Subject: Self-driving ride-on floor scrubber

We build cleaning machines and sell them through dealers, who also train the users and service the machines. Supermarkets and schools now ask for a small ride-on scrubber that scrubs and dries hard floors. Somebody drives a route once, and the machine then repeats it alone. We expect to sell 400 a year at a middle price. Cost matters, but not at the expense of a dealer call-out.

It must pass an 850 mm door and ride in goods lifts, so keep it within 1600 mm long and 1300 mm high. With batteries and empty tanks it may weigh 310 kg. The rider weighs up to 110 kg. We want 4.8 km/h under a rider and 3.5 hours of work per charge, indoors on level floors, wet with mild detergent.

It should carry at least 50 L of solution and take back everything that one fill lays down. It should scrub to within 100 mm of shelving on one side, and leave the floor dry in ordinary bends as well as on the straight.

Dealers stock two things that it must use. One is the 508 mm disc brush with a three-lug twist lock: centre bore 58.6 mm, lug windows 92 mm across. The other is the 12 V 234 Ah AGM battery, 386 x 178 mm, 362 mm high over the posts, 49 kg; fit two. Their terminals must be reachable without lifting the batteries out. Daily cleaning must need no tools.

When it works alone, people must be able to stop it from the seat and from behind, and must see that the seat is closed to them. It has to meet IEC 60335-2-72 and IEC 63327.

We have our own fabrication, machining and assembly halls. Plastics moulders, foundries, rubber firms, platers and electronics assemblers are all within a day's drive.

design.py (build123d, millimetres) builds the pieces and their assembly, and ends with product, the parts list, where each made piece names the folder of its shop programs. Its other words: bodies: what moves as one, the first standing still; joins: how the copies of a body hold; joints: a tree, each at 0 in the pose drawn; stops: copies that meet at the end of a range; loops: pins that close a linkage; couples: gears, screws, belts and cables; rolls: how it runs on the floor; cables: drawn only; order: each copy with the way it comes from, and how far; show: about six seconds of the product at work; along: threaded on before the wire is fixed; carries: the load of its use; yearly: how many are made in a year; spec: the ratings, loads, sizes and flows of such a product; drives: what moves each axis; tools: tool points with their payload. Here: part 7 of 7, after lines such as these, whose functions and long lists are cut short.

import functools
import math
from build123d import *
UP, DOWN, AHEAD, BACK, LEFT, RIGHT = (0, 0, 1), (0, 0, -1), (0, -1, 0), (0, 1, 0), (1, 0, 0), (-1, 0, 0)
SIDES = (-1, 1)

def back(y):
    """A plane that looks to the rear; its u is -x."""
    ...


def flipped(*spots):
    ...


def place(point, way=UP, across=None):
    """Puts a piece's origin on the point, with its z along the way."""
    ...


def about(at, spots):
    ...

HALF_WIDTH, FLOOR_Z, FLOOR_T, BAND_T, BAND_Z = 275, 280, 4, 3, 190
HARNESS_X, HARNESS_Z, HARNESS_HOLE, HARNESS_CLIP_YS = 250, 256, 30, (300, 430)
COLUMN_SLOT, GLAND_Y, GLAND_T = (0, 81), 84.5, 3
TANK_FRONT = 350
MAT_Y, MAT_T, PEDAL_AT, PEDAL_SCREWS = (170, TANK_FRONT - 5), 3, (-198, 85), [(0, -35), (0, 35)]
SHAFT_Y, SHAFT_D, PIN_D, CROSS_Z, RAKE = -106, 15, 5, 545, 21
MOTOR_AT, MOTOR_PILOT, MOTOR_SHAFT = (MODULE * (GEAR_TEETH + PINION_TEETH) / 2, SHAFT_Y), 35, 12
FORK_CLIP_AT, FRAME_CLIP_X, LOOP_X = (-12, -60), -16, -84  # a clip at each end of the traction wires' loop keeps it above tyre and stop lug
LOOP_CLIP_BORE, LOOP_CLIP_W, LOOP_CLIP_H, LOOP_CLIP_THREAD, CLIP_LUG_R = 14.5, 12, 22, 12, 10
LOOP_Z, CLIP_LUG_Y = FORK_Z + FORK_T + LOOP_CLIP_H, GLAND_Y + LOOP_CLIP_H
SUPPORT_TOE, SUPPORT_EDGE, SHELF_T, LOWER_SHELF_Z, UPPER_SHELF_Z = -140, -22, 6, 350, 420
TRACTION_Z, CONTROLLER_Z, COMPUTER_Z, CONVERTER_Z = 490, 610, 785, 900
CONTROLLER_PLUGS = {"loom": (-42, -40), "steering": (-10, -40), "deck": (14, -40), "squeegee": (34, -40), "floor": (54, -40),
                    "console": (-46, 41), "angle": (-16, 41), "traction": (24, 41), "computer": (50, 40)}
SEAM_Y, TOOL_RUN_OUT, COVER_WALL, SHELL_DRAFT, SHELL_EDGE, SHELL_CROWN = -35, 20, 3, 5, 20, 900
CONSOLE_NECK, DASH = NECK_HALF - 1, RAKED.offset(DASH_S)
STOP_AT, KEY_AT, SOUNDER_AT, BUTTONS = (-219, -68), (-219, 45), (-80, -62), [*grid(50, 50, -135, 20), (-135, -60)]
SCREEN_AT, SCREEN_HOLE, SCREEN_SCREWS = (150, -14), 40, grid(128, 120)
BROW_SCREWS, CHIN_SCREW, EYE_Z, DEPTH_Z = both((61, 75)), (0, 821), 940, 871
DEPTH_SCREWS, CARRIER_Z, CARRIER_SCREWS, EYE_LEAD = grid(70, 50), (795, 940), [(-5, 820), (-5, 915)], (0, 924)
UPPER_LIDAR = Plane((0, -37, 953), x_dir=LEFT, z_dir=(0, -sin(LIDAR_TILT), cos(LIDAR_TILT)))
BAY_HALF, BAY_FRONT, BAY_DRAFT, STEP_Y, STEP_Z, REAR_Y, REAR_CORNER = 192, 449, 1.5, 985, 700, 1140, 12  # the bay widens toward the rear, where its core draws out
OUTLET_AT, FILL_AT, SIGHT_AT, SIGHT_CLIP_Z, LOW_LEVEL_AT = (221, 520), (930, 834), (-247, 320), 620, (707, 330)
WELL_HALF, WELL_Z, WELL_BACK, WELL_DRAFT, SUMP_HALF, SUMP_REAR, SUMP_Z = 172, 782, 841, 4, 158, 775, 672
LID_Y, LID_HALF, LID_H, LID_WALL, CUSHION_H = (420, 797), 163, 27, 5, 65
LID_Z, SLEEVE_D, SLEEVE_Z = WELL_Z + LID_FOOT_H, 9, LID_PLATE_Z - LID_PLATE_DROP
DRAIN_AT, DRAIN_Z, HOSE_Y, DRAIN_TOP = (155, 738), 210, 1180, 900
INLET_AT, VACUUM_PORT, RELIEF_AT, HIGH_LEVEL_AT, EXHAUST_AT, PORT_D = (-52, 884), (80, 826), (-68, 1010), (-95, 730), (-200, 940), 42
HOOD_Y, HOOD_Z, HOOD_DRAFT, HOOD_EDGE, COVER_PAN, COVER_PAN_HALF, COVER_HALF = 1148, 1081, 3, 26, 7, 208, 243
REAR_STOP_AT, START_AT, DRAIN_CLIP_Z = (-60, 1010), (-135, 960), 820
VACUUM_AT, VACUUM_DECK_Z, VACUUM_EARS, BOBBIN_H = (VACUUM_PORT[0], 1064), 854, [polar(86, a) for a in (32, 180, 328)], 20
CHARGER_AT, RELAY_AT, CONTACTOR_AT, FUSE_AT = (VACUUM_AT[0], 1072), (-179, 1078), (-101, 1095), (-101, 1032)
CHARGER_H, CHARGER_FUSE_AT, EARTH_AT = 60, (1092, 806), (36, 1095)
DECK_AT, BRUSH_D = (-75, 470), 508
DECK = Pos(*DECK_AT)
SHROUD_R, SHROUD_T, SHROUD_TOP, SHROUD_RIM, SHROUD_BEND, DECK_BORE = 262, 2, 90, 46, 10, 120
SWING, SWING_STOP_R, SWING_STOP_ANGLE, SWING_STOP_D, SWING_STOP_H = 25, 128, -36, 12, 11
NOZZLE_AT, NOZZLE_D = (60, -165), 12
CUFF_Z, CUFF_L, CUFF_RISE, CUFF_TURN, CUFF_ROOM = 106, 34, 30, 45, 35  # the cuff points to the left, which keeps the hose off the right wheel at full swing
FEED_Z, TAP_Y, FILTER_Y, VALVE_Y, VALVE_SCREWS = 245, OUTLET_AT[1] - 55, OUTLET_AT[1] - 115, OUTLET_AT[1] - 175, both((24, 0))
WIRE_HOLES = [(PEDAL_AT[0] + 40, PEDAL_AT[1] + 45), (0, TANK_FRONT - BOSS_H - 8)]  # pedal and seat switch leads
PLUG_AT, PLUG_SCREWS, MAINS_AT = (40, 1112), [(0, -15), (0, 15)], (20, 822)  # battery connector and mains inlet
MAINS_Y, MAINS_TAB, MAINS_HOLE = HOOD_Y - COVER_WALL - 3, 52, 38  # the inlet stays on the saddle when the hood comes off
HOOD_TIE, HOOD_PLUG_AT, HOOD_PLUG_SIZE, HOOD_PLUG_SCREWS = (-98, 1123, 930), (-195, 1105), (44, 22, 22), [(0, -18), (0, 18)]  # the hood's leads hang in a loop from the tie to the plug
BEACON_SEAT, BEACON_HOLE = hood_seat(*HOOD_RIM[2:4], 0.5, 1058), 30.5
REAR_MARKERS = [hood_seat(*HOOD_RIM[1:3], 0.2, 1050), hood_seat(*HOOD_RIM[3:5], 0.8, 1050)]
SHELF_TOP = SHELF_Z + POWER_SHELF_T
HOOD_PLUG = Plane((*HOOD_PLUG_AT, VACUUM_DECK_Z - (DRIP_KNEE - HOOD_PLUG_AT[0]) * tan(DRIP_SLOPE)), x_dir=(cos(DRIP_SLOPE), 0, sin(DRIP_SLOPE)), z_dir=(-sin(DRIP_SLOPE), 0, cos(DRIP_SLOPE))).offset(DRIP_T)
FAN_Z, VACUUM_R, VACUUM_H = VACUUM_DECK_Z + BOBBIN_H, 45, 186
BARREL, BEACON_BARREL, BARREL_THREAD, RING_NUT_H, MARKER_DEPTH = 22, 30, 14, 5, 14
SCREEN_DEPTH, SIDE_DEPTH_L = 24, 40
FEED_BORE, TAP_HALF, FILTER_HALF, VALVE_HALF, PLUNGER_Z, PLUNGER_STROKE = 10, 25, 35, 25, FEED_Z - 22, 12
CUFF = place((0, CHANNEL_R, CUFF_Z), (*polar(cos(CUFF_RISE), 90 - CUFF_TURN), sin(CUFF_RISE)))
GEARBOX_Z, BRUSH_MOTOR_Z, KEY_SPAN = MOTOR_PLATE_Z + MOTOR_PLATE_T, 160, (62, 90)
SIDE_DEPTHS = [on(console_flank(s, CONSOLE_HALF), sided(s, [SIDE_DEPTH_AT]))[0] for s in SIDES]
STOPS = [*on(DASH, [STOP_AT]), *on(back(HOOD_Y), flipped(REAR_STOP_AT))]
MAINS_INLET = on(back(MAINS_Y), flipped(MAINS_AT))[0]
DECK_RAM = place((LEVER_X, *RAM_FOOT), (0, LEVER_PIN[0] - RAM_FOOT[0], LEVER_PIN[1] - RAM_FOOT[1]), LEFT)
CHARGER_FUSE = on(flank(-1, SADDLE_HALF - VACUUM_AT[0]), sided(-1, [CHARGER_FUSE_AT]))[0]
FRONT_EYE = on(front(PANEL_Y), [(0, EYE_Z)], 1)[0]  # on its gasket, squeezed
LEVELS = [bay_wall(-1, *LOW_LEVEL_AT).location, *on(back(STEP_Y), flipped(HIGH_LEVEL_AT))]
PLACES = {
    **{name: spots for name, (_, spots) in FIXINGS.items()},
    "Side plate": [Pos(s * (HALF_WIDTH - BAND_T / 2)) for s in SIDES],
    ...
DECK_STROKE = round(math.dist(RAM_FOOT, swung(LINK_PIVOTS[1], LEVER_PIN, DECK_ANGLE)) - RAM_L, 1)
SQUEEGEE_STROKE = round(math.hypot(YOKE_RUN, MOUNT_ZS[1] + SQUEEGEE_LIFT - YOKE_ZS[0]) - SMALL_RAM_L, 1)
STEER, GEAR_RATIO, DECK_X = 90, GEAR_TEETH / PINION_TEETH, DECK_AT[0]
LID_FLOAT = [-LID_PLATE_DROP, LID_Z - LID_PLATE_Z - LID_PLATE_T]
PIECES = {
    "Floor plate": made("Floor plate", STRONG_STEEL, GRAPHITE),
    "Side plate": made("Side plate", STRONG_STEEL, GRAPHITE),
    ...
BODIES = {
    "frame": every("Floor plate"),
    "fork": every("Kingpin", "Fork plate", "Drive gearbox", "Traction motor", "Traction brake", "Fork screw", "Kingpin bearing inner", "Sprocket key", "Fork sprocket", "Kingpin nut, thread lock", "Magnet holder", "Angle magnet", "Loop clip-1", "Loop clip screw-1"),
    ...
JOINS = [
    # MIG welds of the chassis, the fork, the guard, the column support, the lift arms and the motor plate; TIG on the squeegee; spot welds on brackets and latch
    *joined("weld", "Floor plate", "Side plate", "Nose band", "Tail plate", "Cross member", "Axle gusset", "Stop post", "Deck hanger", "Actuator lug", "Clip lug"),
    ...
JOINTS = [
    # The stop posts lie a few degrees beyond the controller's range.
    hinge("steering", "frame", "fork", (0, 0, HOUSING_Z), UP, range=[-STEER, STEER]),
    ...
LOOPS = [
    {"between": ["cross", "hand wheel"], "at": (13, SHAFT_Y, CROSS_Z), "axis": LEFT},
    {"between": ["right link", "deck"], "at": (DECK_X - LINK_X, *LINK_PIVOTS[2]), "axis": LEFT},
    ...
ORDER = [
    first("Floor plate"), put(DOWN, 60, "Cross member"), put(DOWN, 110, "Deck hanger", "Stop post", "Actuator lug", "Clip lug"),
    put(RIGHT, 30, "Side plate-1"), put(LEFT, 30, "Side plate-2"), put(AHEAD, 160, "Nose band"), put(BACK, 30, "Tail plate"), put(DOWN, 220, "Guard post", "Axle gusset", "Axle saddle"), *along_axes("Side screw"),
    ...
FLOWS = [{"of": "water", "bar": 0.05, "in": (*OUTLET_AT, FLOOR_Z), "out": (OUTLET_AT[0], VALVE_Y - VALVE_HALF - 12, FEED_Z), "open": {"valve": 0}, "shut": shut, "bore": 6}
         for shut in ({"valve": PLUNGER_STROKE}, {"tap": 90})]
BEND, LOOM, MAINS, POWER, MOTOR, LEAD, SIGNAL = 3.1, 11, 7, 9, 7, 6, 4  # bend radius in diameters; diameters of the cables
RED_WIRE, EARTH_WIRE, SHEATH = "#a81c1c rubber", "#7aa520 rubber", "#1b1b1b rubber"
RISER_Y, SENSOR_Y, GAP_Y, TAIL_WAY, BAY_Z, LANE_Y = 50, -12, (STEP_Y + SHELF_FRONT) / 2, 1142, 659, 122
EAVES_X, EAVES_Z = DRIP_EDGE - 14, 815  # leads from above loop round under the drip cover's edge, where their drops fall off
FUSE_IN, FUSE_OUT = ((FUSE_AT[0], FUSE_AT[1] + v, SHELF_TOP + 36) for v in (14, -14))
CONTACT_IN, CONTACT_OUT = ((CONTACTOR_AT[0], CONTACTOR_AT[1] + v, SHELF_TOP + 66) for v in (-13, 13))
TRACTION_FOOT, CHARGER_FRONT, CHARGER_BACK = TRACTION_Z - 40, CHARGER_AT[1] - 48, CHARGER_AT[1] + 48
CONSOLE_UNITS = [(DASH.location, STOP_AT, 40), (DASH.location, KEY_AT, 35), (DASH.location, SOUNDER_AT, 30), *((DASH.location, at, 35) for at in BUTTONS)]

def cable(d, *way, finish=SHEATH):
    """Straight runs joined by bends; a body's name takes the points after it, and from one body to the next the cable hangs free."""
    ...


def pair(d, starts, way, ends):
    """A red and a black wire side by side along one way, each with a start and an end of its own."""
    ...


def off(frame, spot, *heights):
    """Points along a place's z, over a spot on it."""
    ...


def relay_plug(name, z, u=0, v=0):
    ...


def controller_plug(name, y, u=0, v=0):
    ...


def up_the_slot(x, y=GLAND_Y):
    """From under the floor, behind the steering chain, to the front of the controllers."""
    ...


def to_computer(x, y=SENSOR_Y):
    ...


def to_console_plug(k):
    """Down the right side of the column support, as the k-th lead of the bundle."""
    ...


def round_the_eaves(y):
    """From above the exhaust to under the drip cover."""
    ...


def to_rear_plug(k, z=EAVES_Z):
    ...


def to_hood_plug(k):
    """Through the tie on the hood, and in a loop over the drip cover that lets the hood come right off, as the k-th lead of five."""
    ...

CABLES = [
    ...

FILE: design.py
    cable(MAINS, *off(MAINS_INLET, (0, 0), -30, -56), (MAINS_AT[0], MAINS_Y - 56, SHELF_TOP + CHARGER_H)),
    cable(3, (MAINS_AT[0] + 5, MAINS_Y - 30, MAINS_AT[1] + 5), (MAINS_AT[0] + 5, EARTH_AT[1], MAINS_AT[1] + 5), (EARTH_AT[0] - 5, EARTH_AT[1], VACUUM_DECK_Z - 4), finish=EARTH_WIRE),
    cable(5, (8, CHARGER_BACK, 745), (8, CHARGER_BACK + 17, 745), (-80, CHARGER_BACK + 17, 820), *off(CHARGER_FUSE, (0, 14), 54, 36), finish=RED_WIRE),
    cable(5, *off(CHARGER_FUSE, (0, -14), 36, 62), CONTACT_IN, finish=RED_WIRE),
    cable(5, (14, CHARGER_FRONT, 745), (14, GAP_Y - 3, 745), (14, GAP_Y - 3, 798), (-172, GAP_Y - 3, 798), relay_plug("minus", 800, 3, -3)[0]),
    cable(SIGNAL, (20, CHARGER_BACK, 736), (20, CHARGER_BACK + 14, 736), (-135, CHARGER_BACK + 14, 750), *relay_plug("charger", 750)[::-1]),  # lock-out
    cable(SIGNAL, CONTACT_IN, (*FUSE_IN[:2], CONTACT_IN[2] + 4), FUSE_IN, finish=RED_WIRE),
    cable(SIGNAL, FUSE_OUT, (-126, 1018, 764), (-126, 1080, 764), *relay_plug("contactor", 764, 0, -2)[::-1], finish=RED_WIRE),
    cable(SIGNAL, (CONTACTOR_AT[0] - 20, 1108, 745), *relay_plug("contactor", 745, 0, 2)[::-1]),
    # Forward over the batteries and under the floor
    *pair(MOTOR, [[relay_plug(pole, 800, -4)[0]] for pole in ("plus", "minus")],
          [(-190, GAP_Y - 2, 742), (-190, GAP_Y - 2, BAY_Z - 2), (-190, 742, BAY_Z - 2), (-186, 742, 303), (-185, 562, 303), (-185, 562, HARNESS_Z), (-HARNESS_X - 6, 562, HARNESS_Z),
           (-HARNESS_X - 6, LANE_Y, HARNESS_Z), (-60, LANE_Y, HARNESS_Z)],
          [[(x, GLAND_Y, HARNESS_Z - 4), (x, GLAND_Y, TRACTION_FOOT)] for x in (-31, -23)]),
    cable(LOOM, *relay_plug("loom", 790), (-196, GAP_Y, 790), (-177, GAP_Y, 720), (-177, GAP_Y, BAY_Z - 2), (-180, 688, BAY_Z - 2), (-180, 688, 325), (-176, 538, 325),
          (-176, 538, HARNESS_Z - 2), (-HARNESS_X + 4, 538, HARNESS_Z - 2), (-HARNESS_X + 6, 100, HARNESS_Z - 2), (-43, GLAND_Y, HARNESS_Z - 2), *up_the_slot(-43)[1:], *controller_plug("loom", RISER_Y)),
    # Brush and vacuum motors
    *pair(LEAD, [relay_plug("brush plus", 770), relay_plug("brush minus", 764)],
          [(-166, GAP_Y, 766), (-166, GAP_Y, BAY_Z), (-165, 725, BAY_Z), (-165, 725, 303), (-168, 556, 303), (-168, 556, HARNESS_Z - 6), (-145, 552, HARNESS_Z - 6), "deck", (-20, 548, BRUSH_MOTOR_Z)],
          [[(x, 548 + v, BRUSH_MOTOR_Z + v), (x, DECK_AT[1] + 46, BRUSH_MOTOR_Z + v)] for x, v in ((40, -2.2), (48, 2.2))]),
    *(cable(LEAD, (VACUUM_AT[0] - VACUUM_R, y, 985), *round_the_eaves(y), *relay_plug(stud, EAVES_Z)[::-1], finish=finish)
      for stud, y, finish in (("vacuum plus", 1068, RED_WIRE), ("vacuum minus", 1060, SHEATH))),
    # Traction: the motor's two wires and the lead of brake and encoder rise well inside the stop posts, and loop round the kingpin as one bundle, from clip to clip
    *(cable(d, "fork", (82 + w, -32, 129), (56 + w, FORK_CLIP_AT[1] - u, 160), *((*at, LOOP_Z + v) for at in about(FORK_CLIP_AT, [(28 + w, -u), (-LOOP_CLIP_W / 2, -u)])),
            "frame", *((*at, LOOP_Z + v) for at in ((LOOP_X - u, 5), (LOOP_X - u, GLAND_Y - 25), (FRAME_CLIP_X - 24, GLAND_Y + u), (-6 - w, GLAND_Y + u), (20 - w, GLAND_Y))), (20 - w, GLAND_Y, TRACTION_FOOT))
      for d, w, u, v in ((MOTOR, 8, 1.3, MOTOR / 2), (MOTOR, 0, 1.3, -MOTOR / 2), (LEAD, -8, -4.2, 0))),
    cable(SIGNAL, (PEDAL_AT[0] + 24, WIRE_HOLES[0][1], FLOOR_Z + 8), (*WIRE_HOLES[0], FLOOR_Z + 8), (*WIRE_HOLES[0], 263), (2, 140, 263), (2, GLAND_Y, 263), (2, GLAND_Y, TRACTION_FOOT)),
    cable(SIGNAL, (20, 66, TRACTION_Z + 40), *controller_plug("traction", 66)),
    # Steering, actuators, valve and switches
    cable(LEAD, (MOTOR_AT[0], SHAFT_Y + 24, 565), (MOTOR_AT[0], -40, 565), *controller_plug("steering", 30)),
    cable(SIGNAL, (0, 0, LOWER_SHELF_Z + SHELF_T + 14), (0, 0, 620), *controller_plug("angle", 30)),
    cable(LEAD, "deck actuator", *off(DECK_RAM * Pos(0, 0, 52) * Rot(0, 90), (0, 0), 21, 26), "frame", (-104, 70, 232), (-90, 116, 240), (-45, 116, 252), *up_the_slot(-7), *controller_plug("deck", RISER_Y)),
    cable(5, "squeegee actuator", (-103, 635, 148), (-103, 605, 156), "deck", (-90, 510, 206), (-90, DECK_AT[1], 206), (-125, DECK_AT[1], 206),
          "frame", (-222, DECK_AT[1], 266), (-HARNESS_X + 1, DECK_AT[1], 266), (-HARNESS_X + 1, 131, 266), (-48, 131, 260), *up_the_slot(-14), (-14, 42, 490), *controller_plug("squeegee", 42)),
    cable(SIGNAL, (OUTLET_AT[0] + 15, VALVE_Y, 205), (HARNESS_X, VALVE_Y, 205), (HARNESS_X, VALVE_Y, HARNESS_Z), (HARNESS_X, LANE_Y, HARNESS_Z), (80, LANE_Y, HARNESS_Z), *up_the_slot(43, GLAND_Y + 2), *controller_plug("floor", RISER_Y, -4)),
    cable(SIGNAL, "seat", (0, LID_Y[0], 840), (0, LID_Y[0] - 8, 840), "frame", (0, TANK_FRONT + 10, WELL_Z + 10), (*WIRE_HOLES[1], WELL_Z + 10), (*WIRE_HOLES[1], 262), (0, 245, 267),
          (0, 205, HARNESS_Z), (0, LANE_Y + 8, HARNESS_Z), *up_the_slot(48), *controller_plug("floor", RISER_Y, 4)),
    cable(SIGNAL, *off(LEVELS[0], (0, 0), 7, 21), (-175, LOW_LEVEL_AT[0], 290), (-176, 571, 290), (-176, 571, 246), (-HARNESS_X - 1, 571, 246), (-HARNESS_X - 1, 130, 246),
          (-120, 140, 246), (44, 140, 246), (44, GLAND_Y - 2.5, 246), *up_the_slot(44, GLAND_Y - 2.5)[1:], *controller_plug("floor", RISER_Y)),

    # Console
    *(cable(SIGNAL, *off(frame, at, -depth, -depth - 16), *([] if at == SOUNDER_AT else [(-130, SENSOR_Y, 985)]), *to_console_plug(k)) for k, (frame, at, depth) in enumerate(CONSOLE_UNITS)),
    *(cable(SIGNAL, *off(lamp, (0, 0), -MARKER_DEPTH, -27), (lamp.position.X * 0.8, SEAM_Y + 27, 1020), *to_console_plug(k)) for k, lamp in enumerate(PLACES["Marker lamp"], len(CONSOLE_UNITS))),
    # Computer and sensors
    cable(LEAD, *controller_plug("computer", 62, -3)[::-1], (CONTROLLER_PLUGS["computer"][0] - 3, 62, COMPUTER_Z - 71)),
    cable(5, *controller_plug("computer", 62, 3)[::-1], (86, 62, 690), (86, 86, CONVERTER_Z), (35, 86, CONVERTER_Z)),
    cable(LEAD, (0, 86, CONVERTER_Z - 22), (0, 86, COMPUTER_Z + 71)),
    cable(LEAD, (0, -127, 222), (0, -106, 222), (0, -106, 264), (125, -106, 264), (125, 100, 264), (36, GLAND_Y, 250), *up_the_slot(36)[1:], (66, 44, 520), (66, 44, 670), (62, 74, 690), (62, 74, COMPUTER_Z - 71)),
    cable(LEAD, *off(UPPER_LIDAR.location * Pos(0, 0, 20) * Rot(-90), (0, 0), 30, 50), (44, -8, 998), *to_computer(44, -8)),
    cable(LEAD, (0, SEAM_Y, DEPTH_Z), (0, SENSOR_Y, DEPTH_Z), (-44, 20, 886), *to_computer(-44)[1:]),
    cable(SIGNAL, *off(FRONT_EYE, (0, 0), -26), (0, -75, EYE_Z), (0, -55, EYE_LEAD[1]), (0, SENSOR_Y, EYE_LEAD[1]), (-52, 10, 886), *to_computer(-52)[1:]),
    cable(LEAD, *off(DASH.location, SCREEN_AT, -SCREEN_DEPTH, -SCREEN_DEPTH - 24), (110, -2, 1000), (54, -2, 1000), *to_computer(54, -2)),
    *(cable(SIGNAL, *off(eye, (0, 0), -26, -45), (s * 62, SENSOR_Y - 6, 1000), *to_computer(s * 62, SENSOR_Y - 6)) for s, eye in zip(SIDES, PLACES["Side camera"])),
    *(cable(LEAD, *off(eye, (0, 0), -SIDE_DEPTH_L, -70), (s * 125, SENSOR_Y - 10, 970), (s * 70, SENSOR_Y - 10, 1000), *to_computer(s * 70, SENSOR_Y - 10)) for s, eye in zip(SIDES, SIDE_DEPTHS)),
    # Rear branch
    cable(SIGNAL, *off(REAR_MARKERS[1].location, (0, 0), -MARKER_DEPTH, -28), (-226, 1085, 966), (-190, 1100, 990), (-115, 1110, 990), *to_hood_plug(0)),
    cable(SIGNAL, *off(back(HOOD_Y).location, flipped(START_AT)[0], -35, -55), (HOOD_TIE[0] - 3, HOOD_Y - 55, START_AT[1]), *to_hood_plug(1)),
    cable(SIGNAL, *off(BEACON_SEAT.location, (0, 0), -16, -32), (HOOD_TIE[0], 1110, 1035), *to_hood_plug(2)),
    cable(SIGNAL, *off(STOPS[1], (0, 0), -40, -58), (-85, HOOD_Y - 58, 990), *to_hood_plug(3)),
    cable(SIGNAL, *off(REAR_MARKERS[0].location, (0, 0), -MARKER_DEPTH, -34), (170, TAIL_WAY, 962), (-55, TAIL_WAY, 962), *to_hood_plug(4)),
    cable(LEAD, *(HOOD_PLUG.from_local_coords((u, 0, HOOD_PLUG_SIZE[2] / 2)) for u in (-HOOD_PLUG_SIZE[0] / 2, EAVES_X - HOOD_PLUG_AT[0])), (EAVES_X, HOOD_PLUG_AT[1], EAVES_Z), *to_rear_plug(3)),
    cable(SIGNAL, *off(LEVELS[1], (0, 0), 7, 20), (HIGH_LEVEL_AT[0], STEP_Y + 20, 826), *to_rear_plug(0, 826)),
    # Feed tube to the brush, and the stretch hose from the squeegee
    cable(14, (OUTLET_AT[0], VALVE_Y - VALVE_HALF - 18, FEED_Z), (OUTLET_AT[0], 250, FEED_Z), (185, 250, 190), "deck", *off(DECK * place((*NOZZLE_AT, SHROUD_TOP + 18), LEFT), (0, 0), 45, 30)),
    cable(PORT_D + 2, "squeegee", *off(DECK * CUFF, (0, 0), CUFF_L, 56), "frame", (INLET_AT[0], 1030, 168), (INLET_AT[0], HOSE_Y, 168), (INLET_AT[0], HOSE_Y, INLET_AT[1] - 60)),
]

product = {
    "name": "Autonomous ride-on floor scrubber robot",
    "yearly": 400,
    "pieces": PIECES,
    "bodies": BODIES,
    "joins": JOINS,
    "joints": JOINTS,
    "stops": [*({"joint": "squeegee swing", "at": s * SWING, "between": ["Swing plate-1", f"Swing stop-{k}"]} for k, s in enumerate(SIDES, 1)),
              *({"joint": "lid plate", "at": end, "between": ["Lid plate-1", stop]} for end, stop in zip(LID_FLOAT, ("Lid sleeve-1", "Seat lid-1")))],
    "loops": LOOPS,
    "couples": [
        {"follows": "steering shaft", "drive": "steering", "between": ["Shaft sprocket-1", "Fork sprocket-1"], "belt": "Chain-1"},
        {"follows": "steering pinion", "drive": "steering shaft", "ratio": -GEAR_RATIO, "between": ["Steering pinion-1", "Steering gear-1"]},
    ],
    "drives": [
        {"joint": "steering", "by": ["Steering motor-1", "Steering motor shaft-1"], "rated": 24, "peak": 47, "speed": 70, "brake": False},
        {"joint": "traction", "by": ["Drive gearbox-1", "Drive wheel-1"], "rated": 32, "peak": 80, "speed": 764, "brake": True},
        {"joint": "brush", "by": ["Brush gearbox-1", "Brush shaft-1"], "rated": 22, "peak": 45, "speed": 1080, "brake": False},
        {"joint": "deck lift", "by": ["Deck actuator-1", "Deck actuator rod-1"], "rated": 1100, "peak": 1400, "speed": 6, "brake": True},
        {"joint": "squeegee lift", "by": ["Squeegee actuator-1", "Squeegee actuator rod-1"], "rated": 400, "peak": 500, "speed": 6, "brake": True},
        {"joint": "vacuum fan", "by": ["Vacuum motor-1", "Vacuum fan-1"], "rated": 0.25, "peak": 0.6, "speed": 96000, "brake": False},
        {"joint": "valve", "by": ["Solenoid valve-1", "Valve plunger-1"], "rated": 5, "peak": 8, "speed": 200, "brake": False},
    ],
    "tools": [{"on": "Seat cushion-1", "at": (0, sum(LID_Y) / 2, LID_Z + LID_H + CUSHION_H), "payload_kg": 110}],
    "rolls": {"along": AHEAD, "wheels": [["traction", "Drive tyre-1"], ["right wheel", "Rear tyre-1"], ["left wheel", "Rear tyre-2"]], "driven_by": "traction"},
    "carries": [{"on": ["Seat cushion-1"], "newtons": 1100}],
    "cables": CABLES,
    "order": ORDER,
    "show": [
        {"move": {"deck lift": DECK_STROKE, "squeegee lift": SQUEEGEE_STROKE}, "seconds": 1},
        {"move": {"deck lift": 0, "squeegee lift": 0, "brush": -360}, "seconds": 1},
        {"move": {"traction": 400, "brush": -1800, "vacuum fan": 3600}, "seconds": 1.6, "steady": True},
        {"move": {"steering": 50, "squeegee swing": -18, "traction": 480, "brush": -2700}, "seconds": 1},
        {"move": {"steering": -50, "squeegee swing": 18, "traction": 560, "brush": -3800}, "seconds": 1.2},
        {"move": {"steering": 0, "squeegee swing": 0, "traction": 620, "brush": -4500}, "seconds": 0.8},
    ],
    "spec": {"size": [1422, 737, 1143], "grams": 253000, "volts": 24, "watts": 1200, "run_hours": 3.5, "flows": FLOWS},  # with batteries, tanks empty
}
